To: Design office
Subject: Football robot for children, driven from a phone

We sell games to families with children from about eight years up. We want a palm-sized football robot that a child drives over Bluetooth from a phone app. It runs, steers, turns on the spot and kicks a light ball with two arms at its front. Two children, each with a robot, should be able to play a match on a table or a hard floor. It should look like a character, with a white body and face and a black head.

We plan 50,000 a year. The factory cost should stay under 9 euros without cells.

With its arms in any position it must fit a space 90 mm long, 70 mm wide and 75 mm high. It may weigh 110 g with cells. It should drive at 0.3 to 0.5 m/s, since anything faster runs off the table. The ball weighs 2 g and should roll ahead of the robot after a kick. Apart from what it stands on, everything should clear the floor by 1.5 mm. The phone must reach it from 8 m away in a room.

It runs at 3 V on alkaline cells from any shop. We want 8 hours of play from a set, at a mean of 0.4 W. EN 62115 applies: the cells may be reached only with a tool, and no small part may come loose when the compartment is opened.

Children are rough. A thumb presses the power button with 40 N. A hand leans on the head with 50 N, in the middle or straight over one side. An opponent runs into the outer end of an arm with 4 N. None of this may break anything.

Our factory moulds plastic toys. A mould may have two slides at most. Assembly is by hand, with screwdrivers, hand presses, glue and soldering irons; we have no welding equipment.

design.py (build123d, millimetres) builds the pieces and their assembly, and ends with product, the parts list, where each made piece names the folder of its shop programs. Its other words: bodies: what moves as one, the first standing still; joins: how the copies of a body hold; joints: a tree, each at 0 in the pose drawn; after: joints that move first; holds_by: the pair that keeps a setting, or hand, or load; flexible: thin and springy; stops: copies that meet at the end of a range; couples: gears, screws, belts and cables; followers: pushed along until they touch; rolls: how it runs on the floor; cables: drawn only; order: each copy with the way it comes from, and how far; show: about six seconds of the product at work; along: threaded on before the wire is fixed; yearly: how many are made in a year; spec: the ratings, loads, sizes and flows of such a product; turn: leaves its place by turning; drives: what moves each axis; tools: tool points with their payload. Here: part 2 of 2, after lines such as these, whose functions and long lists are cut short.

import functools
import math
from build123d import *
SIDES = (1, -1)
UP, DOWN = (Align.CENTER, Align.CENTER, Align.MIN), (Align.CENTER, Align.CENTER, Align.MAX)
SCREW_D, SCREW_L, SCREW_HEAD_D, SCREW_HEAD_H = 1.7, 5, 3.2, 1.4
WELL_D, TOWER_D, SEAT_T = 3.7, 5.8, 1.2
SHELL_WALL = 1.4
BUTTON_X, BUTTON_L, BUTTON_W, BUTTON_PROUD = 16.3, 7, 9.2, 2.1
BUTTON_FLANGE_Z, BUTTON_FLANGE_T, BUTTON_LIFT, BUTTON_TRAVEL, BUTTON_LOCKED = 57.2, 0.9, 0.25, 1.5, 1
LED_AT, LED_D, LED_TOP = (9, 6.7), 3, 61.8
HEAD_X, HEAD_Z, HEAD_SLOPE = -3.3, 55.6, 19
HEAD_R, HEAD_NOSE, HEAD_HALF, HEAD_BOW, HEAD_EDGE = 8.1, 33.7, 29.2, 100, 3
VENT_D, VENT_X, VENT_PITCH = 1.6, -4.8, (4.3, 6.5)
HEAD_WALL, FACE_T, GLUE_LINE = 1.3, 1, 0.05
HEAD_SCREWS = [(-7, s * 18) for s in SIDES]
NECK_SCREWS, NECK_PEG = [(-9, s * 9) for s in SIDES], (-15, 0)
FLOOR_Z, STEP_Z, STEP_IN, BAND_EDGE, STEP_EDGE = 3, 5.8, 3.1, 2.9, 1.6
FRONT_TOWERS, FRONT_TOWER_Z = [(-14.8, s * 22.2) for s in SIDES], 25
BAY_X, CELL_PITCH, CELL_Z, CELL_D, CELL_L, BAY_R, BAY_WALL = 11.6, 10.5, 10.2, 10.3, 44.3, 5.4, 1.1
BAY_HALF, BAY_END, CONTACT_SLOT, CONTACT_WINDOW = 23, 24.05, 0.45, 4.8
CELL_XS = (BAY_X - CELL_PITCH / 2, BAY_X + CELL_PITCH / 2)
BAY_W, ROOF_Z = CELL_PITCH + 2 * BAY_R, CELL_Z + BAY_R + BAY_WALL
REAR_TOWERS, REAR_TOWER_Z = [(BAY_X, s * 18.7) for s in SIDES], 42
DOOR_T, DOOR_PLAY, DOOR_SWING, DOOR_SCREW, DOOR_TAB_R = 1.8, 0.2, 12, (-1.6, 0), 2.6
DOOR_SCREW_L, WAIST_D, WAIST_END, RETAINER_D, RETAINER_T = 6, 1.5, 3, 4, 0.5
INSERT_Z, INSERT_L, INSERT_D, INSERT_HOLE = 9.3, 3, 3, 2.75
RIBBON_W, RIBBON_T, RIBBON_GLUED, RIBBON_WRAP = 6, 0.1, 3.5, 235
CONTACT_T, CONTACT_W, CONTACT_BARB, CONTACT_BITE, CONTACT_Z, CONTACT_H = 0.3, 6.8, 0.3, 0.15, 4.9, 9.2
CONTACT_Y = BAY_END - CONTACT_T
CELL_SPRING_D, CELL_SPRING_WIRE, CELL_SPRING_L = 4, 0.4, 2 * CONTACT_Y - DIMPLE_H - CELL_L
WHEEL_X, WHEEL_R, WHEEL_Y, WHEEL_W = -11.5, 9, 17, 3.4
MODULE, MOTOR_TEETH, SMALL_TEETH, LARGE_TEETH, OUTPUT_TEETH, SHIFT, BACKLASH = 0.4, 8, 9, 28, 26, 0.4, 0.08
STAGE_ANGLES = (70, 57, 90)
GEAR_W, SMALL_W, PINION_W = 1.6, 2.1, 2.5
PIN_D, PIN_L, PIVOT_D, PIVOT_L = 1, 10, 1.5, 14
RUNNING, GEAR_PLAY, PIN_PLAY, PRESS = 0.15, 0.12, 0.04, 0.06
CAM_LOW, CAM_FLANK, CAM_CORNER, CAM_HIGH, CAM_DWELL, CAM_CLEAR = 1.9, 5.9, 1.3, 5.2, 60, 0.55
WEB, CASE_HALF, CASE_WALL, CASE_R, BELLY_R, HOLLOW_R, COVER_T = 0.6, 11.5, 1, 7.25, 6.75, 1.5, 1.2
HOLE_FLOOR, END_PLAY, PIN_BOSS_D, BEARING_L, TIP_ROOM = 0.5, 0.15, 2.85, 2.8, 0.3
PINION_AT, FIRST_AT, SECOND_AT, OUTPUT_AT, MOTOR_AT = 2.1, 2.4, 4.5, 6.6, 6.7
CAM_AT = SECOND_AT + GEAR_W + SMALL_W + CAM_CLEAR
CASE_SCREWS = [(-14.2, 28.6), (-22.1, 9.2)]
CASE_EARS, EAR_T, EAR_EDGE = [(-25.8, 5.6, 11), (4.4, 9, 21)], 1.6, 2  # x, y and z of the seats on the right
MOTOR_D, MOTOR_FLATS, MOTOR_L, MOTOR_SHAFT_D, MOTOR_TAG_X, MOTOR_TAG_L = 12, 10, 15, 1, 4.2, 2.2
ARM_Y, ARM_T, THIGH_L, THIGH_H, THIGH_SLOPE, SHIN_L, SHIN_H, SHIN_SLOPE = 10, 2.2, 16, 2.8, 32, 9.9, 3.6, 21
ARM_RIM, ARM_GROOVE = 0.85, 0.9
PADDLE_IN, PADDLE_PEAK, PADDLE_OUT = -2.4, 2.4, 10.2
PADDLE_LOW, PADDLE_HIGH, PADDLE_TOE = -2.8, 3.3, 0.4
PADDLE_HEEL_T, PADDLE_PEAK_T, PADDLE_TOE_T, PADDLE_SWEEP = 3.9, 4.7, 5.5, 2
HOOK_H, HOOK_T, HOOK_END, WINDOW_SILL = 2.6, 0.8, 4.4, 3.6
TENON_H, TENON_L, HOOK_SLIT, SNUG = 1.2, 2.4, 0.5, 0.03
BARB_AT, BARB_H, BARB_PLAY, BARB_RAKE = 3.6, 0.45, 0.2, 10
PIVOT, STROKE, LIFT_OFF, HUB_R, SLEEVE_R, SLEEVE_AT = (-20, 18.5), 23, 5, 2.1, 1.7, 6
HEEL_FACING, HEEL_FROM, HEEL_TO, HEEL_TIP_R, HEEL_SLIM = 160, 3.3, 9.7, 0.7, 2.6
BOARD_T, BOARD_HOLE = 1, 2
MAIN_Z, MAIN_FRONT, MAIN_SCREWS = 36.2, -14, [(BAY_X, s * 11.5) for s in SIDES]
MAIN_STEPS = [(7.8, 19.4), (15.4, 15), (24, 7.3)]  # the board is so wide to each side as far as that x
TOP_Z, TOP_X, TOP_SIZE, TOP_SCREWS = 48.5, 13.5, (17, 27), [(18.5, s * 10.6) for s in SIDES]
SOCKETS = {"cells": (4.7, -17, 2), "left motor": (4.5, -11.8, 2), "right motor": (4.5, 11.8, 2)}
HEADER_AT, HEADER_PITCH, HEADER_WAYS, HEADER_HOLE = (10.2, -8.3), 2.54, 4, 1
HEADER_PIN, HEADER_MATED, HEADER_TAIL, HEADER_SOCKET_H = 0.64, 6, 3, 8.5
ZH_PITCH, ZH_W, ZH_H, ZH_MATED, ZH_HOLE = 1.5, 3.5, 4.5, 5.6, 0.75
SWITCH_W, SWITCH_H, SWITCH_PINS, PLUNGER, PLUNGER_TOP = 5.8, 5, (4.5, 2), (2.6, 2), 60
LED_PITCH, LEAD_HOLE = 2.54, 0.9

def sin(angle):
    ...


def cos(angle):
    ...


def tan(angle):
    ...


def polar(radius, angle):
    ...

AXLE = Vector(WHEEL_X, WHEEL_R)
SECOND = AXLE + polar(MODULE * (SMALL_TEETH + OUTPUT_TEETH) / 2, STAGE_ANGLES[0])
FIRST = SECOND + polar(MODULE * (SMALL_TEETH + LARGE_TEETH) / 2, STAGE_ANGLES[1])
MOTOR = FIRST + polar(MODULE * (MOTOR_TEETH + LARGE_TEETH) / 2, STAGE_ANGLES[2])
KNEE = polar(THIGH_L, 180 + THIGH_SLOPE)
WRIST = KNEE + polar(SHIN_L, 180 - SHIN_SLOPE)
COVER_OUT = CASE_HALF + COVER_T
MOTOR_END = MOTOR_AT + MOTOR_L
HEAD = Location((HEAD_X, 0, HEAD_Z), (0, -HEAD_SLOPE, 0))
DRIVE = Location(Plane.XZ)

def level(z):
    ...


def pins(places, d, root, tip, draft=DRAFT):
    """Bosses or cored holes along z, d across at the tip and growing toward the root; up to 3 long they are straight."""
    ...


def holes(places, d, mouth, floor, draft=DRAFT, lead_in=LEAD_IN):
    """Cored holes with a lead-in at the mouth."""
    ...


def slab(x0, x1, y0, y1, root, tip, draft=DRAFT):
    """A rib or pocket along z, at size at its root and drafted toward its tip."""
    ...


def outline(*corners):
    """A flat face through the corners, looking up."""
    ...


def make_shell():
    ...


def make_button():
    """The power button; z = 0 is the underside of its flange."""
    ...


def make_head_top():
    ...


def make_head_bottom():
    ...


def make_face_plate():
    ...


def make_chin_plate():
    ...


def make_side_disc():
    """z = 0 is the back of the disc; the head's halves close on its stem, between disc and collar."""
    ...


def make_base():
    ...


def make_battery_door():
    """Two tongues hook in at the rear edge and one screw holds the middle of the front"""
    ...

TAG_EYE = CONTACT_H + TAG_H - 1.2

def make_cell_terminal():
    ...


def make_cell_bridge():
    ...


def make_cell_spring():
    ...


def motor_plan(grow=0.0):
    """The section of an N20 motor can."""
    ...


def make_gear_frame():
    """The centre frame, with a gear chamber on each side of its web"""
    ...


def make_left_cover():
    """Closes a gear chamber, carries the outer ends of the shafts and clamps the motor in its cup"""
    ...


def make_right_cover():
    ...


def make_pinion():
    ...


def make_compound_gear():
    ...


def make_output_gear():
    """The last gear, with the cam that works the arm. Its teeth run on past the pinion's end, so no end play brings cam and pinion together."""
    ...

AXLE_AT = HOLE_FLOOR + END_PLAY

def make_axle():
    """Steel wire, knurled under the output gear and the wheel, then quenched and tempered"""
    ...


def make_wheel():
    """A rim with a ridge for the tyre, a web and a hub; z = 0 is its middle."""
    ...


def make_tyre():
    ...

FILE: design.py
# ---------------------------------------------------------------- arms


def leg_plan(inset, start, end):
    """Thigh and shin, from start along the thigh to end along the shin, with a rounded knee."""
    down, up = 180 + THIGH_SLOPE, 180 - SHIN_SLOPE
    edges = []
    for s in SIDES:
        a, b = polar(s * (THIGH_H / 2 - inset), down + 90), polar(s * (SHIN_H / 2 - inset), up + 90)
        knee = KNEE + a + polar((b - a).dot(polar(1, up + 90)) / sin(down - up), down)
        edges.append([polar(start, down) + a, knee, KNEE + polar(end, up) + b])
    with BuildSketch() as leg:
        add(outline(*edges[0], *edges[1][::-1]))
        for (_, knee, _), radius in zip(edges, (4.5 - inset, 1 + inset)):
            fillet(leg.vertices().sort_by_distance(knee)[0], radius)
    return leg.face()


def make_left_arm():
    """A lever with the pivot at the origin: thigh, shin, hook and tenon ahead, and below the heel that the cam pushes forward."""
    normal, along = polar(1, HEEL_FACING), polar(1, HEEL_FACING + 90)
    face = AXLE - Vector(PIVOT) + normal * CAM_HIGH
    face -= along * face.dot(along)
    knuckle, tip = face + along * HEEL_FROM, face + along * HEEL_TO + normal * HEEL_TIP_R
    inner, forward = SLEEVE_AT - ARM_Y, polar(1, 180 - SHIN_SLOPE)
    with BuildPart() as arm:
        with BuildSketch():
            add(leg_plan(0, 0, SHIN_L))
            Circle(HUB_R)
        extrude(amount=ARM_T / 2, both=True)
        # The heel passes beside the output gear's teeth
        with BuildSketch(level(ARM_T / 2)) as heel:
            with BuildLine():
                back, front = tip - normal * HEEL_TIP_R, tip + polar(HEEL_TIP_R, 180)
                hollow = front + Vector(0, HEEL_SLIM)
                Polyline(front, hollow, polar(HUB_R - 0.1, 225), polar(HUB_R - 0.1, 35), knuckle, back)
                ThreePointArc(back, tip + along * HEEL_TIP_R, front)
            make_face()
            add(leg_plan(0, 0, SHIN_L))
            for corner, radius in ((knuckle, 1), (hollow, 4), (polar(HUB_R, 250), 1)):
                fillet(heel.vertices().sort_by_distance(corner)[0], radius)
        extrude(amount=ARM_Y + ARM_T / 2 - CAM_AT - CAM_CLEAR, dir=(0, 0, -1))
        extrude(leg_plan(ARM_RIM, HUB_R + 0.8, SHIN_L - ARM_RIM).moved(Pos(0, 0, ARM_T / 2)), -ARM_GROOVE, mode=Mode.SUBTRACT)
        # The hook holds the paddle on; it bends 0.4 outward as it goes in, a strain of under 4%, and a pull draws its raked barb in.
        wrist = Plane(WRIST, x_dir=forward, z_dir=polar(1, 90 - SHIN_SLOPE))
        with BuildSketch(wrist.offset(SHIN_H / 2)) as hook:
            b, point = HOOK_T / 2, BARB_AT - BARB_H * tan(BARB_RAKE)
            add(outline((0, b), (HOOK_END, b), (HOOK_END, -b), (point + 0.15, -b - BARB_H), (point, -b - BARB_H), (BARB_AT, -b), (0, -b)))
            fillet(hook.vertices().group_by(Axis.X)[-1], 0.4)
        extrude(amount=-HOOK_H)
        # The stiff tenon under it takes the blows on the paddle's toe
        with BuildSketch(wrist.offset(-SHIN_H / 2)):
            Rectangle(TENON_L + HOOK_SLIT, ARM_T, align=(Align.MIN, Align.CENTER))
        extrude(amount=TENON_H + HOOK_SLIT, mode=Mode.SUBTRACT)
        with BuildSketch(wrist.offset(-SHIN_H / 2)) as tenon:
            Rectangle(TENON_L, ARM_T, align=(Align.MIN, Align.CENTER))
            chamfer(tenon.vertices().group_by(Axis.X)[-1], 0.2)
        extrude(amount=TENON_H)
        # A long sleeve on the pin, and a thrust face toward the cover
        add(pins([(0, 0)], 2 * SLEEVE_R, -ARM_T / 2, inner))
        add(pins([(0, 0)], 2 * SLEEVE_R, ARM_T / 2, CASE_HALF - END_PLAY - ARM_Y))
        add(holes([(0, 0)], PIVOT_D + RUNNING, inner, ARM_T, 0, 0.2), mode=Mode.SUBTRACT)
    return arm.part


def make_right_arm():
    with BuildPart() as arm:
        add(make_left_arm().mirror(Plane.XY))
    return arm.part


def paddle_socket():
    """What the arm's tenon and hook take, with room for the hook to bend"""
    half, edge = ARM_T / 2 + SNUG, SHIN_H / 2 + SNUG
    tenon = slab(-half, half, -edge, TENON_H + 2 * SNUG - edge, 0, TENON_L + SNUG, 0)
    hook = slab(-HOOK_T / 2 - SNUG, half + 0.2, edge - HOOK_H - 0.15, edge + SNUG, 0, BARB_AT - BARB_PLAY)
    return [tenon, hook]


def paddle_pocket():
    """Cores the blade from behind"""
    with BuildPart() as pocket:
        with BuildSketch():
            add(outline((PADDLE_PEAK, PADDLE_LOW + 1), (PADDLE_OUT - 1, PADDLE_LOW + 1), (PADDLE_OUT - 1, PADDLE_TOE - 0.7), (PADDLE_PEAK, PADDLE_HIGH - 1.1)))
        extrude(amount=PADDLE_PEAK_T - 1.1, taper=1)
    return pocket.part


def make_left_paddle():
    """x runs outward, y up and z forward along the shin."""
    with BuildPart() as paddle:
        with BuildSketch() as front:
            add(outline((PADDLE_IN, PADDLE_LOW), (PADDLE_OUT, PADDLE_LOW), (PADDLE_OUT, PADDLE_TOE), (PADDLE_PEAK, PADDLE_HIGH), (PADDLE_IN, PADDLE_HIGH)))
            fillet(front.vertices().sort_by_distance((PADDLE_PEAK, PADDLE_HIGH))[0], 3)
            fillet([v for v in front.vertices() if v.X in (PADDLE_IN, PADDLE_OUT)], 0.6)
        extrude(amount=PADDLE_TOE_T + 0.5, taper=1)
        with BuildSketch(Plane.XZ):
            heel, toe = PADDLE_IN - 0.1, PADDLE_OUT + 0.1
            with BuildLine():
                Polyline((heel, PADDLE_HEEL_T), (heel, 0), (PADDLE_PEAK, 0), (toe, PADDLE_SWEEP), (toe, PADDLE_TOE_T))
                ThreePointArc((toe, PADDLE_TOE_T), (PADDLE_PEAK, PADDLE_PEAK_T), (heel, PADDLE_HEEL_T))
            make_face()
        extrude(amount=5, both=True, mode=Mode.INTERSECT)
        fillet(paddle.faces().sort_by(Axis.Z)[-1].edges(), 0.35)
        add(paddle_socket(), mode=Mode.SUBTRACT)
        add(paddle_pocket(), mode=Mode.SUBTRACT)
        # The window, with a notch in its inner wall
        low, high, ledge = SHIN_H / 2 - HOOK_H - 0.3, SHIN_H / 2 + 0.35, BARB_AT - BARB_PLAY
        add(slab(-ARM_T / 2 - 0.2, 1.8, low, high, PADDLE_TOE_T, ledge, 1), mode=Mode.SUBTRACT)
        add(slab(PADDLE_IN - 1, 0, low, high, PADDLE_TOE_T, WINDOW_SILL, 1), mode=Mode.SUBTRACT)
        # Its floor is raked like the barb that catches on it
        with BuildSketch(Plane.XZ.offset(-(low + high) / 2)):
            lip, run = -HOOK_T / 2 - SNUG, BARB_H + 0.3
            add(outline((lip, ledge), (lip - run, ledge), (lip - run, ledge - run * tan(BARB_RAKE))))
        extrude(amount=(high - low) / 2 - 0.1, both=True, mode=Mode.SUBTRACT)
    return paddle.part


def make_right_paddle():
    with BuildPart() as paddle:
        add(make_left_paddle().mirror(Plane.YZ))
    return paddle.part


# ---------------------------------------------------------------- boards


def socket_pins(x, y, ways):
    return [(x + (k - (ways - 1) / 2) * ZH_PITCH, y) for k in range(ways)]


SWITCH_LEADS = [(BUTTON_X + s * SWITCH_PINS[0] / 2, k * SWITCH_PINS[1]) for s in SIDES for k in (1, 0, -1)]
LED_LEADS = [(LED_AT[0], LED_AT[1] + s * LED_PITCH / 2) for s in SIDES]
HEADER_XS = [(k - (HEADER_WAYS - 1) / 2) * HEADER_PITCH for k in range(HEADER_WAYS)]
HEADER_PINS = [(HEADER_AT[0] + x, HEADER_AT[1]) for x in HEADER_XS]
BOARD_CORNER = 1


def main_plan():
    """The main board narrows past the towers and posts to a tongue, where the antenna stands free."""
    starts = [MAIN_FRONT] + [x for x, _ in MAIN_STEPS]
    right = [(x, y) for start, (end, y) in zip(starts, MAIN_STEPS) for x in (start, end)]
    with BuildSketch() as board:
        add(outline(*right, *[(x, -y) for x, y in reversed(right)]))
        fillet(board.vertices(), BOARD_CORNER)
    return board.face()


def top_plan():
    with BuildSketch() as board:
        with Locations((TOP_X, 0)):
            RectangleRounded(*TOP_SIZE, BOARD_CORNER)
    return board.face()


def make_main_board():
    """Radio module, controller, two H-bridges with their shunts and the boost converter"""
    with BuildPart() as board:
        with BuildSketch():
            add(main_plan())
            with Locations(*MAIN_SCREWS):
                Circle(BOARD_HOLE / 2, mode=Mode.SUBTRACT)
            with Locations(*[pin for socket in SOCKETS.values() for pin in socket_pins(*socket)]):
                Circle(ZH_HOLE / 2, mode=Mode.SUBTRACT)
            with Locations(*HEADER_PINS):
                Circle(HEADER_HOLE / 2, mode=Mode.SUBTRACT)
        extrude(amount=BOARD_T)
    return board.part


def make_top_board():
    """Carries the power switch, its MOSFET and the status LED. It stands on the base's posts, so no lead runs to the shell"""
    with BuildPart() as board:
        with BuildSketch():
            add(top_plan())
            with Locations(*TOP_SCREWS):
                Circle(BOARD_HOLE / 2, mode=Mode.SUBTRACT)
            with Locations(*SWITCH_LEADS, *LED_LEADS):
                Circle(LEAD_HOLE / 2, mode=Mode.SUBTRACT)
            with Locations(*HEADER_PINS):
                Circle(HEADER_HOLE / 2, mode=Mode.SUBTRACT)
        extrude(amount=BOARD_T)
    return board.part


# ---------------------------------------------------------------- bought parts


def cross_recess(top, size, depth):
    return [slab(-a / 2, a / 2, -b / 2, b / 2, top, top - depth, 8) for a, b in ((size, 0.45), (0.45, size))]


def make_screw():
    with BuildPart() as screw:
        Cylinder(SCREW_HEAD_D / 2, SCREW_HEAD_H, align=UP)
        fillet(screw.edges().sort_by(Axis.Z)[-1], 0.6)
        Cylinder(SCREW_D / 2, SCREW_L, align=DOWN)
        chamfer(screw.edges().sort_by(Axis.Z)[0], 0.65)
        add(cross_recess(SCREW_HEAD_H, 1.7, 0.8), mode=Mode.SUBTRACT)
    return screw.part


def make_door_screw():
    """A captive M2 screw with an ISO 7046 head and a waisted shank; z = 0 is the top of its head."""
    with BuildPart() as screw:
        add(pins([(0, 0)], 2, -WAIST_END, -DOOR_SCREW_L))
        chamfer(screw.edges().sort_by(Axis.Z)[0], 0.25)
        Cylinder(WAIST_D / 2, WAIST_END, align=DOWN)
        Cone(WAIST_D / 2, 1.9, 1.9 - WAIST_D / 2, align=DOWN)
        add(cross_recess(0, 1.9, 0.9), mode=Mode.SUBTRACT)
    return screw.part


def make_retaining_washer():
    """The screw's thread is driven through it once; it then lies on the waist and keeps the screw in the door."""
    with BuildPart() as washer:
        with BuildSketch():
            Circle(RETAINER_D / 2)
            Circle(WAIST_D / 2 + 0.05, mode=Mode.SUBTRACT)
        extrude(amount=RETAINER_T)
    return washer.part


def make_cell_ribbon():
    """Glued to the bay's front wall, it runs over both cells and is tucked under the rear one; a pull lifts them out"""
    front, rear = (Vector(x, CELL_Z) for x in CELL_XS)
    with BuildPart() as ribbon:
        with BuildSketch(Plane.XZ):
            with BuildLine():
                ends = []
                for r in (BAY_R - GLUE_LINE, BAY_R - GLUE_LINE - RIBBON_T):
                    ends.append((front + Vector(-r, -RIBBON_GLUED), rear + polar(r, 90 - RIBBON_WRAP)))
                    Line(ends[-1][0], front + polar(r, 180))
                    CenterArc(front, r, 90, 90)
                    Line(front + polar(r, 90), rear + polar(r, 90))
                    CenterArc(rear, r, 90 - RIBBON_WRAP, RIBBON_WRAP)
                for outer, inner in zip(*ends):
                    Line(outer, inner)
            make_face()
        extrude(amount=RIBBON_W / 2, both=True)
    return ribbon.part


def make_door_insert():
    with BuildPart() as insert:
        with BuildSketch():
            Circle(INSERT_D / 2)
            Circle(1, mode=Mode.SUBTRACT)
        extrude(amount=-INSERT_L)
    return insert.part


def make_dowel(d, length):
    with BuildPart() as dowel:
        Cylinder(d / 2, length, align=UP)
        chamfer(dowel.edges().filter_by(GeomType.CIRCLE), d / 10)
    return dowel.part


def make_cell():
    with BuildPart() as cell:
        Cylinder(CELL_D / 2, CELL_L - 1.2, align=UP)
        chamfer(cell.edges().filter_by(GeomType.CIRCLE), 0.4)
        Cylinder(1.85, CELL_L, align=UP)
    return cell.part


def make_motor_can():
    """z = 0 is the motor's face; the shaft points to -z and the tags to +z."""
    with BuildPart() as can:
        extrude(motor_plan(), MOTOR_L)
        add(pins([(0, 0)], 4, 0, -0.7) + pins([(0, 0)], 4.5, MOTOR_L, MOTOR_L + 0.7))
        with Locations(*[(s * MOTOR_TAG_X, 0, MOTOR_L) for s in SIDES]):
            Box(0.3, 1.5, MOTOR_TAG_L, align=UP)
        add(pins([(0, 0)], MOTOR_SHAFT_D + 0.04, -0.7, MOTOR_L - 0.5, 0) + pins([(0, 0)], 7.4, 1, MOTOR_L - 3, 0), mode=Mode.SUBTRACT)
    return can.part


def make_motor_rotor():
    with BuildPart() as rotor:
        add(pins([(0, 0)], MOTOR_SHAFT_D, PINION_AT - MOTOR_AT, MOTOR_L - 0.6, 0))
        chamfer(rotor.edges().sort_by(Axis.Z)[0], 0.1)
        add(pins([(0, 0)], MOTOR_SHAFT_D + 0.08, PINION_AT - MOTOR_AT + 0.4, PINION_AT - MOTOR_AT + PINION_W - 0.3))  # its knurl
        add(pins([(0, 0)], 7, 1.1, MOTOR_L - 3.1, 0))
    return rotor.part


def make_motor_capacitor():
    """A ceramic disc with its leads across the motor's tags."""
    with BuildPart() as capacitor:
        Cylinder(2, 1.5)
        fillet(capacitor.edges().filter_by(GeomType.CIRCLE), 0.6)
        Cylinder(0.25, 2 * MOTOR_TAG_X - 0.3, rotation=(0, 90, 0))
    return capacitor.part


def make_switch_body():
    with BuildPart() as body:
        Box(SWITCH_W, SWITCH_W, SWITCH_H, align=UP)
        add(pins([(x - BUTTON_X, y) for x, y in SWITCH_LEADS], 0.6, 0, -2.2))
        add(slab(-2, 2, -2, 2, 1, SWITCH_H - 0.6, 0), mode=Mode.SUBTRACT)
        with Locations((0, 0, SWITCH_H)):
            Box(PLUNGER[0] + 0.1, PLUNGER[1] + 0.1, 2, mode=Mode.SUBTRACT)
    return body.part


def make_switch_plunger():
    with BuildPart() as plunger:
        add(slab(-1.95, 1.95, -1.95, 1.95, 1 + BUTTON_TRAVEL, SWITCH_H - 0.6, 0))
        with Locations((0, 0, SWITCH_H - 1)):
            Box(*PLUNGER, PLUNGER_TOP - TOP_Z - BOARD_T - SWITCH_H + 1, align=UP)
    return plunger.part


def make_led():
    """A T-1 lamp on its leads; z = 0 is the board's upper face."""
    top = LED_TOP - TOP_Z - BOARD_T
    with BuildPart() as led:
        add(pins([(0, 0)], LED_D, top - 5.2, top, 0))
        fillet(led.edges().sort_by(Axis.Z)[-1], LED_D / 2 - 0.05)
        add(pins([(0, 0)], 3.8, top - 5.2, top - 4.2))
        add(pins([(0, s * LED_PITCH / 2) for s in SIDES], 0.7, top - 5.2, -2.2, 0))
    return led.part


def plug_plan(ways):
    """A JST ZH housing with its polarising rib."""
    with BuildSketch() as housing:
        Rectangle(ZH_PITCH * ways + 0.5, ZH_W - 1.2)
        Rectangle(0.8, ZH_W / 2, align=(Align.CENTER, Align.MIN))
    return housing.face()


def make_socket(ways):
    with BuildPart() as socket:
        Box(ZH_PITCH * ways + 1.5, ZH_W, ZH_H, align=UP)
        extrude(plug_plan(ways).moved(Pos(0, 0, 1.2)), ZH_H, mode=Mode.SUBTRACT)
        add(pins(socket_pins(0, 0, ways), 0.5, 3.6, -2.2, 0))
    return socket.part


def make_plug(ways):
    with BuildPart() as plug:
        extrude(plug_plan(ways).moved(Pos(0, 0, 1.2)), ZH_H - 1.2)
        with Locations((0, 0, ZH_H)):
            Box(ZH_PITCH * ways + 1.5, ZH_W - 0.8, ZH_MATED - ZH_H, align=UP)
        add(pins(socket_pins(0, 0, ways), 0.5, 1.2, 3.7) + pins(socket_pins(0, 0, ways), 0.9, ZH_MATED, ZH_MATED - 1), mode=Mode.SUBTRACT)
    return plug.part


def header_pins(root, tip, width=HEADER_PIN):
    return [slab(x - width / 2, x + width / 2, -width / 2, width / 2, root, tip, 0) for x in HEADER_XS]


def make_header_socket():
    """z = 0 is the main board's upper face."""
    with BuildPart() as socket:
        Box(HEADER_WAYS * HEADER_PITCH, HEADER_PITCH, HEADER_SOCKET_H, align=UP)
        add(header_pins(0, -HEADER_TAIL))
        add(header_pins(HEADER_SOCKET_H, HEADER_SOCKET_H - HEADER_MATED - 0.5, HEADER_PIN - PRESS), mode=Mode.SUBTRACT)
        add([slab(x - 0.9, x + 0.9, -0.9, 0.9, HEADER_SOCKET_H, HEADER_SOCKET_H - 0.7, 45) for x in HEADER_XS], mode=Mode.SUBTRACT)
    return socket.part


def make_header_plug():
    """z = 0 is the top board's underside."""
    with BuildPart() as plug:
        Box(HEADER_WAYS * HEADER_PITCH, HEADER_PITCH, HEADER_PITCH, align=DOWN)
        add(header_pins(HEADER_TAIL, -HEADER_PITCH - HEADER_MATED))
    return plug.part


# ---------------------------------------------------------------- places


def in_drive(side, centre, depth, turn=0.0):
    """A place in the gear case, with z pointing outward on that side (1 is the left)."""
    return DRIVE * Pos(*tuple(centre)[:2], side * depth) * Rot(0, 0, turn) * Rot(90 - 90 * side, 0, 0)


def meshed(turn, toward, teeth, large=LARGE_TEETH):
    """The turn of a small gear that lies in that direction from a large one."""
    return toward + 180 + 180 / teeth - (turn - toward) * large / teeth


OUTPUT_TURN = HEEL_FACING
SECOND_TURN = meshed(OUTPUT_TURN, STAGE_ANGLES[0], SMALL_TEETH, OUTPUT_TEETH)
FIRST_TURN = meshed(SECOND_TURN, STAGE_ANGLES[1], SMALL_TEETH)
PINION_TURN = meshed(FIRST_TURN, STAGE_ANGLES[2], MOTOR_TEETH)
FORWARD_UP = (-cos(SHIN_SLOPE), 0, sin(SHIN_SLOPE))
UNDER = Rot(180, 0, 0)


def arm_place(side):
    return DRIVE * Pos(*PIVOT, side * ARM_Y)


def paddle_place(side):
    return Location(Plane((PIVOT[0] + WRIST.X, -side * ARM_Y, PIVOT[1] + WRIST.Y), x_dir=(0, -1, 0), z_dir=FORWARD_UP))


def in_bay(x, y, z, way):
    """A place in the cell bay, with z along the robot's y."""
    return Location(Plane((x, y, z), x_dir=(-way, 0, 0), z_dir=(0, way, 0)))


if __name__ == "__main__":
    screw, disc, cell, terminal, cell_spring = make_screw(), make_side_disc(), make_cell(), make_cell_terminal(), make_cell_spring()
    can, rotor, capacitor, pinion, compound = make_motor_can(), make_motor_rotor(), make_motor_capacitor(), make_pinion(), make_compound_gear()
    output, axle, wheel, tyre = make_output_gear(), make_axle(), make_wheel(), make_tyre()
    gear_pin, pivot_pin, socket, plug = make_dowel(PIN_D, PIN_L), make_dowel(PIVOT_D, PIVOT_L), make_socket(2), make_plug(2)
    on_main = [Location((x, y, MAIN_Z + BOARD_T)) for x, y, _ in SOCKETS.values()]
    on_top = Location((BUTTON_X, 0, TOP_Z + BOARD_T))
    assembly = Compound(children=[
        Location() * make_base(),  # Base-1
        Location() * make_shell(),  # Shell-1
        Location((BUTTON_X, 0, BUTTON_FLANGE_Z)) * make_button(),  # Button-1
        HEAD * make_head_top(),  # Head top-1
        HEAD * make_head_bottom(),  # Head bottom-1
        HEAD * make_face_plate(),  # Face plate-1
        HEAD * make_chin_plate(),  # Chin plate-1
        *[HEAD * Rot(90 * s, 0, 0) * Pos(0, 0, HEAD_HALF + 0.02) * disc for s in SIDES],  # Side disc
        *[HEAD * Pos(*p, -SEAT_T) * UNDER * screw for p in HEAD_SCREWS],  # Screw
        *[HEAD * Pos(*p, -HEAD_R - SHELL_WALL) * UNDER * screw for p in NECK_SCREWS],  # Screw
        DRIVE * make_gear_frame(),  # Gear frame-1
        DRIVE * make_left_cover(),  # Left cover-1
        DRIVE * make_right_cover(),  # Right cover-1
        *[in_drive(s, p, COVER_OUT) * screw for s in SIDES for p in CASE_SCREWS],  # Screw
        *[Location((x, s * y, z + EAR_T)) * screw for x, y, z in CASE_EARS for s in SIDES],  # Screw
        *[in_drive(s, MOTOR, MOTOR_AT) * can for s in SIDES],  # Motor can
        *[in_drive(s, MOTOR, MOTOR_AT) * rotor for s in SIDES],  # Motor rotor
        *[in_drive(s, MOTOR, MOTOR_END + 1.5) * capacitor for s in SIDES],  # Motor capacitor
        *[in_drive(s, MOTOR, PINION_AT, PINION_TURN) * pinion for s in SIDES],  # Pinion
        *[in_drive(s, p, HOLE_FLOOR) * gear_pin for p in (FIRST, SECOND) for s in SIDES],  # Gear pin
        *[in_drive(s, FIRST, FIRST_AT, FIRST_TURN) * compound for s in SIDES],  # Compound gear
        *[in_drive(s, SECOND, SECOND_AT, SECOND_TURN) * compound for s in SIDES],  # Compound gear
        *[in_drive(s, AXLE, OUTPUT_AT, OUTPUT_TURN) * output for s in SIDES],  # Output gear
        *[in_drive(s, AXLE, AXLE_AT) * axle for s in SIDES],  # Axle
        *[in_drive(s, AXLE, WHEEL_Y) * wheel for s in SIDES],  # Wheel
        *[in_drive(s, AXLE, WHEEL_Y) * tyre for s in SIDES],  # Tyre
        *[in_drive(s, PIVOT, HOLE_FLOOR) * pivot_pin for s in SIDES],  # Pivot pin
        arm_place(1) * make_left_arm(),  # Left arm-1
        arm_place(-1) * make_right_arm(),  # Right arm-1
        paddle_place(1) * make_left_paddle(),  # Left paddle-1
        paddle_place(-1) * make_right_paddle(),  # Right paddle-1
        Location((0, 0, MAIN_Z)) * make_main_board(),  # Main board-1
        *[Location((*p, MAIN_Z + BOARD_T)) * screw for p in MAIN_SCREWS],  # Screw
        *[place * socket for place in on_main],  # Two-way socket
        *[place * plug for place in on_main],  # Two-way plug
        Location((*HEADER_AT, MAIN_Z + BOARD_T)) * make_header_socket(),  # Four-way socket-1
        Location((*HEADER_AT, TOP_Z)) * make_header_plug(),  # Four-way plug-1
        Location((0, 0, TOP_Z)) * make_top_board(),  # Top board-1
        *[Location((*p, TOP_Z + BOARD_T)) * screw for p in TOP_SCREWS],  # Screw
        on_top * make_switch_body(),  # Switch body-1
        on_top * make_switch_plunger(),  # Switch plunger-1
        Location((*LED_AT, TOP_Z + BOARD_T)) * make_led(),  # LED-1
        *[Location((*p, FRONT_TOWER_Z - SEAT_T)) * UNDER * screw for p in FRONT_TOWERS],  # Screw
        *[Location((*p, REAR_TOWER_Z - SEAT_T)) * UNDER * screw for p in REAR_TOWERS],  # Screw
        *[in_bay(x, -BAY_END, CONTACT_Z, 1) * terminal for x in CELL_XS],  # Cell terminal
        in_bay(BAY_X, BAY_END, CONTACT_Z, -1) * make_cell_bridge(),  # Cell bridge-1
        *[in_bay(x, s * CONTACT_Y, CELL_Z, -s) * cell_spring for x, s in zip(CELL_XS, SIDES)],  # Cell spring
        *[in_bay(x, s * (CONTACT_Y - CELL_SPRING_L), CELL_Z, -s) * cell for x, s in zip(CELL_XS, SIDES)],  # Cell
        Location() * make_cell_ribbon(),  # Cell ribbon-1
        Location() * make_battery_door(),  # Battery door-1
        Location((*DOOR_SCREW, INSERT_Z)) * make_door_insert(),  # Door insert-1
        Location((*DOOR_SCREW, FLOOR_Z + 0.1)) * UNDER * make_door_screw(),  # Door screw-1
        Location((*DOOR_SCREW, FLOOR_Z + DOOR_T)) * make_retaining_washer(),  # Retaining washer-1
    ])


def plastic(folder, material, colour):
    return {"folder": folder, "material": material, "finish": f"{colour} plastic"}


def at(centre, y):
    return [tuple(centre)[0], y, tuple(centre)[1]]


def wire(colour, start, leaving, via, end, body="chassis"):
    """A 28 AWG lead that ends from above in a plug."""
    return {"d": 0.8, "finish": f"{colour} plastic", "through": [[body, start, leaving], *([body, *point] for point in via), [body, end, [0, 0, -1]]]}


def plug_way(name, k):
    return [*socket_pins(*SOCKETS[name])[k], MAIN_Z + BOARD_T + ZH_MATED - 0.5]


WHITE, BLACK = "#f0f0f8", "#141414"
ACETAL, ACROSS, ABOVE, BELOW = "acetal (POM)", [0, -1, 0], [0, 0, 1], [0, 0, -1]
HEAD_UP, HEAD_DOWN = ([-s * sin(HEAD_SLOPE), 0, s * cos(HEAD_SLOPE)] for s in SIDES)
MOTOR_NAME = "brushed DC motor FF-N20 with knurled shaft, 3 V 0.5 W, 16000 rpm"
SWITCH_NAME = "self-locking push switch 5.8 x 5.8, DPDT, with return spring, 30 V 0.1 A"
HANDS = [("left", "Left", 1, 1), ("right", "Right", 2, -1)]
FIRST_STAGE, SECOND_STAGE, LAST_STAGE = LARGE_TEETH / MOTOR_TEETH, LARGE_TEETH / SMALL_TEETH, OUTPUT_TEETH / SMALL_TEETH
MOTOR_RPM = 12000  # the controller throttles the motors to this
WHEEL_SPEED = round(6 * MOTOR_RPM / (FIRST_STAGE * SECOND_STAGE * LAST_STAGE))
DOOR_EDGE = [BAY_X + BAY_W / 2, 0, FLOOR_Z + DOOR_T + 0.1]
TAG_TOP, MOTOR_TAG_Y = CONTACT_Z + TAG_EYE, MOTOR_END + MOTOR_TAG_L - 0.3


def put(*copies, way=ABOVE, travel=20):
    return {"put": list(copies), "from": list(way), "travel": travel}


def side_groups(hand, title, n, side):
    """What is built aside for one side of the drive."""
    out, inward = [0, -side, 0], [0, side, 0]
    motor = [{"put": [f"Motor can-{n}", f"Motor rotor-{n}"]}, put(f"Pinion-{n}", way=inward, travel=6), put(f"Motor capacitor-{n}", way=out, travel=6)]
    arm = [{"put": [f"{title} arm-1"]}, put(f"{title} paddle-1", way=FORWARD_UP, travel=8)]
    return [
        {"group": f"{hand} motor", "steps": motor},
        {"group": f"{hand} axle", "steps": [{"put": [f"Axle-{n}"]}, put(f"Output gear-{n}", way=inward, travel=14)]},
        {"group": f"{hand} arm", "steps": arm},
        {"group": f"{hand} wheel", "steps": [{"put": [f"Wheel-{n}"]}, put(f"Tyre-{n}", way=out, travel=6)]},
    ]


def side_steps(hand, title, n, side):
    """One gear chamber is loaded, closed and given its wheel."""
    loads = [[f"Gear pin-{n}", f"Gear pin-{n + 2}", f"Pivot pin-{n}"], [f"Compound gear-{n}"], [f"Compound gear-{n + 2}"], [f"@{hand} axle"], [f"@{hand} motor"], [f"@{hand} arm"]]
    loads += [[f"{title} cover-1"], [f"Screw-{3 + 2 * n}", f"Screw-{4 + 2 * n}"], [f"@{hand} wheel"]]
    return [put(*copies, way=[0, -side, 0], travel=25) for copies in loads]


product = {
    "name": "BeeWi KickBee Bluetooth football robot",
    "yearly": 50000,
    "pieces": {
        "Shell": plastic("shell", "ABS", WHITE),
        "Base": plastic("base", "ABS", BLACK),
        "Battery door": plastic("battery_door", "ABS", BLACK),
        "Button": plastic("button", "ABS", BLACK),
        "Head top": plastic("head_top", "ABS", BLACK),
        "Head bottom": plastic("head_bottom", "ABS", BLACK),
        "Face plate": plastic("face_plate", "ABS", WHITE),
        "Chin plate": plastic("chin_plate", "ABS", WHITE),
        "Side disc": plastic("side_disc", "ABS", WHITE),
        "Gear frame": plastic("gear_frame", "ABS", BLACK),
        "Left cover": plastic("left_cover", "ABS", BLACK),
        "Right cover": plastic("right_cover", "ABS", BLACK),
        "Pinion": plastic("pinion", "PA6", "white"),
        "Compound gear": plastic("compound_gear", ACETAL, "white"),
        "Output gear": plastic("output_gear", "PA6", "white"),
        "Wheel": plastic("wheel", ACETAL, BLACK),
        "Left arm": plastic("left_arm", ACETAL, WHITE),
        "Right arm": plastic("right_arm", ACETAL, WHITE),
        "Left paddle": plastic("left_paddle", "ABS", BLACK),
        "Right paddle": plastic("right_paddle", "ABS", BLACK),
        "Tyre": {"folder": "tyre", "material": "rubber NR", "finish": "black rubber"},
        "Axle": {"folder": "axle", "material": "bolt steel 23MnB4", "finish": "nickel"},
        "Cell terminal": {"folder": "cell_terminal", "material": "steel DC01", "finish": "nickel"},
        "Cell bridge": {"folder": "cell_bridge", "material": "steel DC01", "finish": "nickel"},
        "Cell spring": {"folder": "cell_spring", "material": "spring steel", "finish": "nickel"},
        "Main board": {"folder": "main_board", "material": "FR4", "finish": "green"},
        "Top board": {"folder": "top_board", "material": "FR4", "finish": "green"},
        "Screw": {"bought": f"TAPPING {SCREW_D}x{SCREW_L}"},
        "Door screw": {
            "bought": f"captive countersunk cross-recess screw M2x{DOOR_SCREW_L}, waisted to {WAIST_D}",
            "finish": "zinc steel",
            "material": "steel",
            "grams": 0.14,
            "threads": [{"male": True, "d": 2, "pitch": 0.4, "from": [0, 0, -WAIST_END], "to": [0, 0, -DOOR_SCREW_L]}],
        },
        "Retaining washer": {"bought": f"nylon retaining washer for M2 captive screws, {RETAINER_D} x {RETAINER_T}", "finish": "white plastic", "material": "PA6", "grams": 0.01, "flexible": True},
        "Cell ribbon": {"bought": f"woven polyester ribbon, {RIBBON_W} wide", "finish": "black fabric", "material": "fabric", "grams": 0.03, "flexible": True},
        "Door insert": {"bought": f"INSERT M2x{INSERT_L}"},
        "Gear pin": {"bought": f"ISO2338 {PIN_D}x{PIN_L}"},
        "Pivot pin": {"bought": f"ISO2338 {PIVOT_D}x{PIVOT_L}"},
        "Cell": {"bought": "CELL AAA", "grams": 11.5},
        "Motor can": {"bought": MOTOR_NAME, "finish": "zinc steel", "material": "steel", "grams": 3.8},
        "Motor rotor": {"bought": MOTOR_NAME, "finish": "steel", "material": "steel", "grams": 1.2},
        "Motor capacitor": {"bought": "ceramic disc capacitor 100 nF 25 V", "finish": "#c8782a plastic", "material": "ceramic", "grams": 0.08},
        "Switch body": {"bought": SWITCH_NAME, "finish": "black plastic", "material": "PA6", "grams": 0.3},
        "Switch plunger": {"bought": SWITCH_NAME, "finish": "white plastic", "material": ACETAL, "grams": 0.08},
        "LED": {"bought": "red LED T-1, 3 mm, 2 V 20 mA", "finish": "#d01818 plastic", "material": "epoxy", "grams": 0.12},
        "Two-way socket": {"bought": "JST ZH header B2B-ZR, 50 V 1 A", "finish": "#efe8d4 plastic", "material": "PA6", "grams": 0.08},
        "Two-way plug": {"bought": "JST ZH crimp housing ZHR-2, 50 V 1 A", "finish": "white plastic", "material": "PA6", "grams": 0.06},
        "Four-way socket": {"bought": "socket strip 1 x 4, pitch 2.54, 8.5 high, 250 V 3 A", "finish": "black plastic", "material": "PA6", "grams": 0.3},

        "Four-way plug": {"bought": "pin header 1 x 4, pitch 2.54, 250 V 3 A", "finish": "black plastic", "material": "PA6", "grams": 0.22},
    },
    "bodies": {
        "chassis": ["Base-1"],
        "button": ["Button-1", "Switch plunger-1"],
        **{
            f"{hand} {name}": copies
            for hand, title, n, _ in HANDS
            for name, copies in {
                "wheel": [f"Axle-{n}", f"Output gear-{n}", f"Wheel-{n}", f"Tyre-{n}"],
                "second gear": [f"Compound gear-{n + 2}"],
                "first gear": [f"Compound gear-{n}"],
                "rotor": [f"Motor rotor-{n}", f"Pinion-{n}"],
                "arm": [f"{title} arm-1", f"{title} paddle-1"],
            }.items()
        },
    },
    "joins": [
        ["Face plate-1", "Head top-1", "glue"],
        ["Chin plate-1", "Head bottom-1", "glue"],
        ["Button-1", "Switch plunger-1", "press"],
        ["Door insert-1", "Base-1", "press"],  # melted in with a hot tip
        ["Cell bridge-1", "Base-1", "press"],
        ["Cell spring-1", "Cell bridge-1", "solder"],
        ["Cell spring-2", "Cell terminal-2", "solder"],
        ["Switch body-1", "Top board-1", "solder"],
        ["LED-1", "Top board-1", "solder"],
        ["Cell ribbon-1", "Base-1", "glue"],
        ["Four-way socket-1", "Main board-1", "solder"],
        ["Four-way plug-1", "Top board-1", "solder"],
        # The plugs hold by the friction of their contacts, and pull out by hand
        ["Four-way plug-1", "Four-way socket-1", "press"],
        *([f"Two-way socket-{n}", "Main board-1", "solder"] for n in (1, 2, 3)),
        *([f"Two-way plug-{n}", f"Two-way socket-{n}", "press"] for n in (1, 2, 3)),
        *(
            join
            for _, title, n, _ in HANDS
            for join in (
                [f"Pinion-{n}", f"Motor rotor-{n}", "press"],
                [f"Output gear-{n}", f"Axle-{n}", "press"],
                [f"Wheel-{n}", f"Axle-{n}", "press"],
                [f"Tyre-{n}", f"Wheel-{n}", "press"],  # stretched by 2% over the rim's ridge
                [f"{title} paddle-1", f"{title} arm-1", "snap"],
                [f"Motor capacitor-{n}", f"Motor can-{n}", "solder"],
                [f"Cell terminal-{n}", "Base-1", "press"],
            )
        ),
    ],
    "joints": [
        *(
            {"name": f"{hand} {name}", "type": "hinge", "on": "chassis", "moves": f"{hand} {name}", "at": at(centre, -side * y), "axis": ACROSS, **more}
            for hand, _, _, side in HANDS
            for name, centre, y, more in (
                ("wheel", AXLE, WHEEL_Y, {}),
                ("second gear", SECOND, SECOND_AT + 2, {}),
                ("first gear", FIRST, FIRST_AT + 2, {}),
                ("rotor", MOTOR, MOTOR_AT, {}),
                ("arm", PIVOT, ARM_Y, {"range": [-LIFT_OFF, STROKE], "after": {f"{hand} wheel": 180}}),
            )
        ),
        {
            "name": "button",
            "type": "slide",
            "on": "chassis",
            "moves": "button",
            "at": [BUTTON_X, 0, BUTTON_FLANGE_Z],
            "axis": BELOW,
            "range": [0, BUTTON_TRAVEL],
            "holds_by": ["Switch plunger-1", "Switch body-1"],
        },
    ],
    "stops": [
        *({"joint": f"{hand} arm", "at": end, "between": [f"{title} arm-1", "Gear frame-1"]} for hand, title, _, _ in HANDS for end in (-LIFT_OFF, STROKE)),
        *({"joint": "button", "at": end, "between": ["Switch plunger-1", "Switch body-1"]} for end in (0, BUTTON_TRAVEL)),
    ],
    # The gear pins and the arms' pins lie in blind holes, and the covers shut them in. Teeth, cams and the gears' bores are greased; the arms swing dry.
    "couples": [
        couple
        for hand, _, n, _ in HANDS
        for couple in (
            {"follows": f"{hand} second gear", "drive": f"{hand} wheel", "ratio": -LAST_STAGE, "between": [f"Compound gear-{n + 2}", f"Output gear-{n}"]},
            {"follows": f"{hand} first gear", "drive": f"{hand} second gear", "ratio": -SECOND_STAGE, "between": [f"Compound gear-{n}", f"Compound gear-{n + 2}"]},
            {"follows": f"{hand} rotor", "drive": f"{hand} first gear", "ratio": -FIRST_STAGE, "between": [f"Pinion-{n}", f"Compound gear-{n}"]},
        )
    ],
    # Once a wheel turn the cam pushes the heel and drives the paddle forward and up through 23 degrees, with up to 0.65 m/s and 0.5 N.
    # A push on the paddle bears on the cam. The arm falls back by its weight, and lifts freely off the cam when it is struck from below.
    "followers": [{"joint": f"{hand} arm", "between": [f"{title} arm-1", f"Output gear-{n}"], "toward": 1} for hand, title, n, _ in HANDS],
    # 0.13 mN m running and 0.33 at the limit of 0.4 A on the motor, through 31.5:1 at 73%.
    "drives": [
        {"joint": f"{hand} wheel", "by": [f"Motor can-{n}", f"Motor rotor-{n}"], "rated": 0.003, "peak": 0.0077, "speed": WHEEL_SPEED, "brake": False}
        for hand, _, n, _ in HANDS
    ],
    "tools": [
        {"on": f"{title} paddle-1", "at": list((paddle_place(side) * Pos(side * PADDLE_PEAK, 0, PADDLE_PEAK_T)).position), "payload_kg": 0.002}
        for _, title, _, side in HANDS
    ],
    "rolls": {"along": [-1, 0, 0], "wheels": [["left wheel", "Tyre-1"], ["right wheel", "Tyre-2"]], "driven_by": "left wheel"},
    # VBAT, 3 V, 1 A peak: two AAA cells, red and black leads to J1, resettable fuse F1, up to the top board on pin 2 of the header J4 (3 A).
    # VM, 3 V, 1 A peak: back on J4.1 from the top board's MOSFET (4 A), whose gate the power switch pulls low.
    # The switch is the stop: it cuts both drives and the logic.
    # +3V3, 60 mA: boost converter U3 from VM, for the radio U1 and the controller U2.
    # Left motor, 0.8 A at stall, held to 0.4 A by the controller: bridge Q1 to Q4 (4 A), J2 (1 A), blue and white leads. Right motor: Q5 to Q8 and J3 likewise.
    # Stall guard: each bridge returns through a shunt, R7 to pin PA7 and R8 to pin PA3; over 0.3 A for 0.5 s stops that motor for 5 s.
    # Status LED, 3 mA: controller pin PB3 on J4.3, return on J4.4. Cell gauge, which also sets the motors' throttle: divider R1, R2 from VM to pin PA6.
    "cables": [
        wire("red", [CELL_XS[0], -CONTACT_Y, TAG_TOP], ABOVE, [[[4.4, -23, 34], ABOVE], [[4, -22.4, 42.4], ABOVE], [[4, -19.7, 45.3], [0, 1, 0]]], plug_way("cells", 0)),
        wire("black", [CELL_XS[1], -CONTACT_Y, TAG_TOP], ABOVE, [[[BAY_X, -23.6, 30], [-0.8, 0, 1]], [[5.6, -22.4, 42.4], ABOVE], [[5.5, -19.7, 45.3], [0, 1, 0]]], plug_way("cells", 1)),
        *(
            wire(
                colour,
                [MOTOR.X + s * MOTOR_TAG_X, -side * MOTOR_TAG_Y, MOTOR.Y],
                ABOVE,
                [[[-3 + s * 1.8, -side * 23.4, 37], [0.2, side * 0.3, 1]], [[0.6 + s * 0.4, -side * (14.4 + s * 0.8), 45], [0.7, side * 0.7, 0.25]]],
                plug_way(f"{hand} motor", k),
            )
            for hand, _, _, side in HANDS
            for k, (colour, s) in enumerate((("blue", -1), ("white", 1)))
        ),
    ],
    "order": [
        *(group for hand in HANDS for group in side_groups(*hand)),
        {"group": "drive", "steps": [{"put": ["Gear frame-1"]}, *(step for hand in HANDS for step in side_steps(*hand))]},
        {"group": "minus terminal", "steps": [{"put": ["Cell terminal-2"]}, put("Cell spring-2", way=[0, 1, 0], travel=5)]},
        {"group": "bridge", "steps": [{"put": ["Cell bridge-1"]}, put("Cell spring-1", way=ACROSS, travel=5)]},
        {"group": "main board", "steps": [{"put": ["Main board-1"]}, put(*(f"Two-way socket-{n}" for n in (1, 2, 3)), "Four-way socket-1", travel=8)]},
        {"group": "top board", "steps": [{"put": ["Top board-1"]}, put("Four-way plug-1", way=BELOW), put("Switch body-1", "Switch plunger-1"), put("LED-1"), put("Button-1")]},
        {"group": "brow", "steps": [{"put": ["Head top-1"]}, put("Face plate-1", way=HEAD_UP)]},
        {
            "group": "head",
            "steps": [
                {"put": ["Head bottom-1"]},
                put("Chin plate-1", way=HEAD_DOWN),
                put("Side disc-1", "Side disc-2", way=HEAD_UP),
                put("@brow", way=HEAD_UP),
                put("Screw-1", "Screw-2", way=HEAD_DOWN),
            ],
        },
        {
            "group": "upper body",
            "steps": [
                {"put": ["Shell-1"]},
                put("@head", way=HEAD_UP, travel=25),
                put("Screw-3", "Screw-4", way=HEAD_DOWN, travel=45),
            ],
        },
        {"put": ["Base-1"]},
        put("Door insert-1"),
        put("Cell terminal-1", way=BELOW),
        put("@minus terminal", way=BELOW),
        put("@bridge", way=BELOW),
        put("@drive", travel=45),
        put("Screw-9", "Screw-10", "Screw-11", "Screw-12", travel=35),
        put("@main board"),
        put("Screw-13", "Screw-14"),
        put("Two-way plug-1", "Two-way plug-2", "Two-way plug-3", travel=10),
        put("@top board"),
        put("Screw-15", "Screw-16"),
        put("@upper body", travel=60),
        put("Screw-17", "Screw-18", "Screw-19", "Screw-20", way=BELOW, travel=40),
        put("Cell ribbon-1", way=BELOW),
        put("Cell-1", way=BELOW),
        put("Cell-2", way=BELOW),
        put("Retaining washer-1", way=BELOW),
        {"put": ["Battery door-1"], "turn": {"at": DOOR_EDGE, "axis": ACROSS, "angle": DOOR_SWING}, "path": [[-2.5 * cos(DOOR_SWING), 0, -2.5 * sin(DOOR_SWING)], [0, 0, -12]]},
        put("Door screw-1", way=BELOW, travel=12),
    ],
    "show": [
        {"move": {"button": BUTTON_TRAVEL}, "seconds": 0.3},
        {"move": {"button": BUTTON_LOCKED}, "seconds": 0.2},
        {"light": True, "seconds": 0.3},
        {"move": {"left wheel": 1080, "right wheel": 1080}, "seconds": 2.5, "steady": True},
        {"move": {"left wheel": 1260, "right wheel": 900}, "seconds": 1},
        {"move": {"left wheel": 540, "right wheel": 180}, "seconds": 1.7, "steady": True},
    ],
    "spec": {
        "size": [77, 62, 65],
        "grams": 68 + 23,
        "volts": 3,
        # The mean in play: logic 0.15 W, and the motors run for two thirds of the time at 0.18 W each; they take 0.45 W each only while pushing.
        "watts": 0.4,
        "run_hours": 8,
        # A thumb on the button, a hand on the head, in the middle or over one wheel, and an opponent that runs into a paddle's toe
        "loads": [
            {"on": "Button-1", "newtons": 40, "way": BELOW},
            {"on": "Head top-1", "newtons": 50, "way": BELOW},
            {"on": "Head top-1", "newtons": 50, "way": BELOW, "at": list((HEAD * Pos(VENT_X, -WHEEL_Y, HEAD_R)).position)},
            {"on": "Left paddle-1", "newtons": 4, "way": [1, 0, 0], "at": list((paddle_place(1) * Pos(PADDLE_OUT - 2, -1, PADDLE_TOE_T - 0.3)).position)},
        ],
    },
}
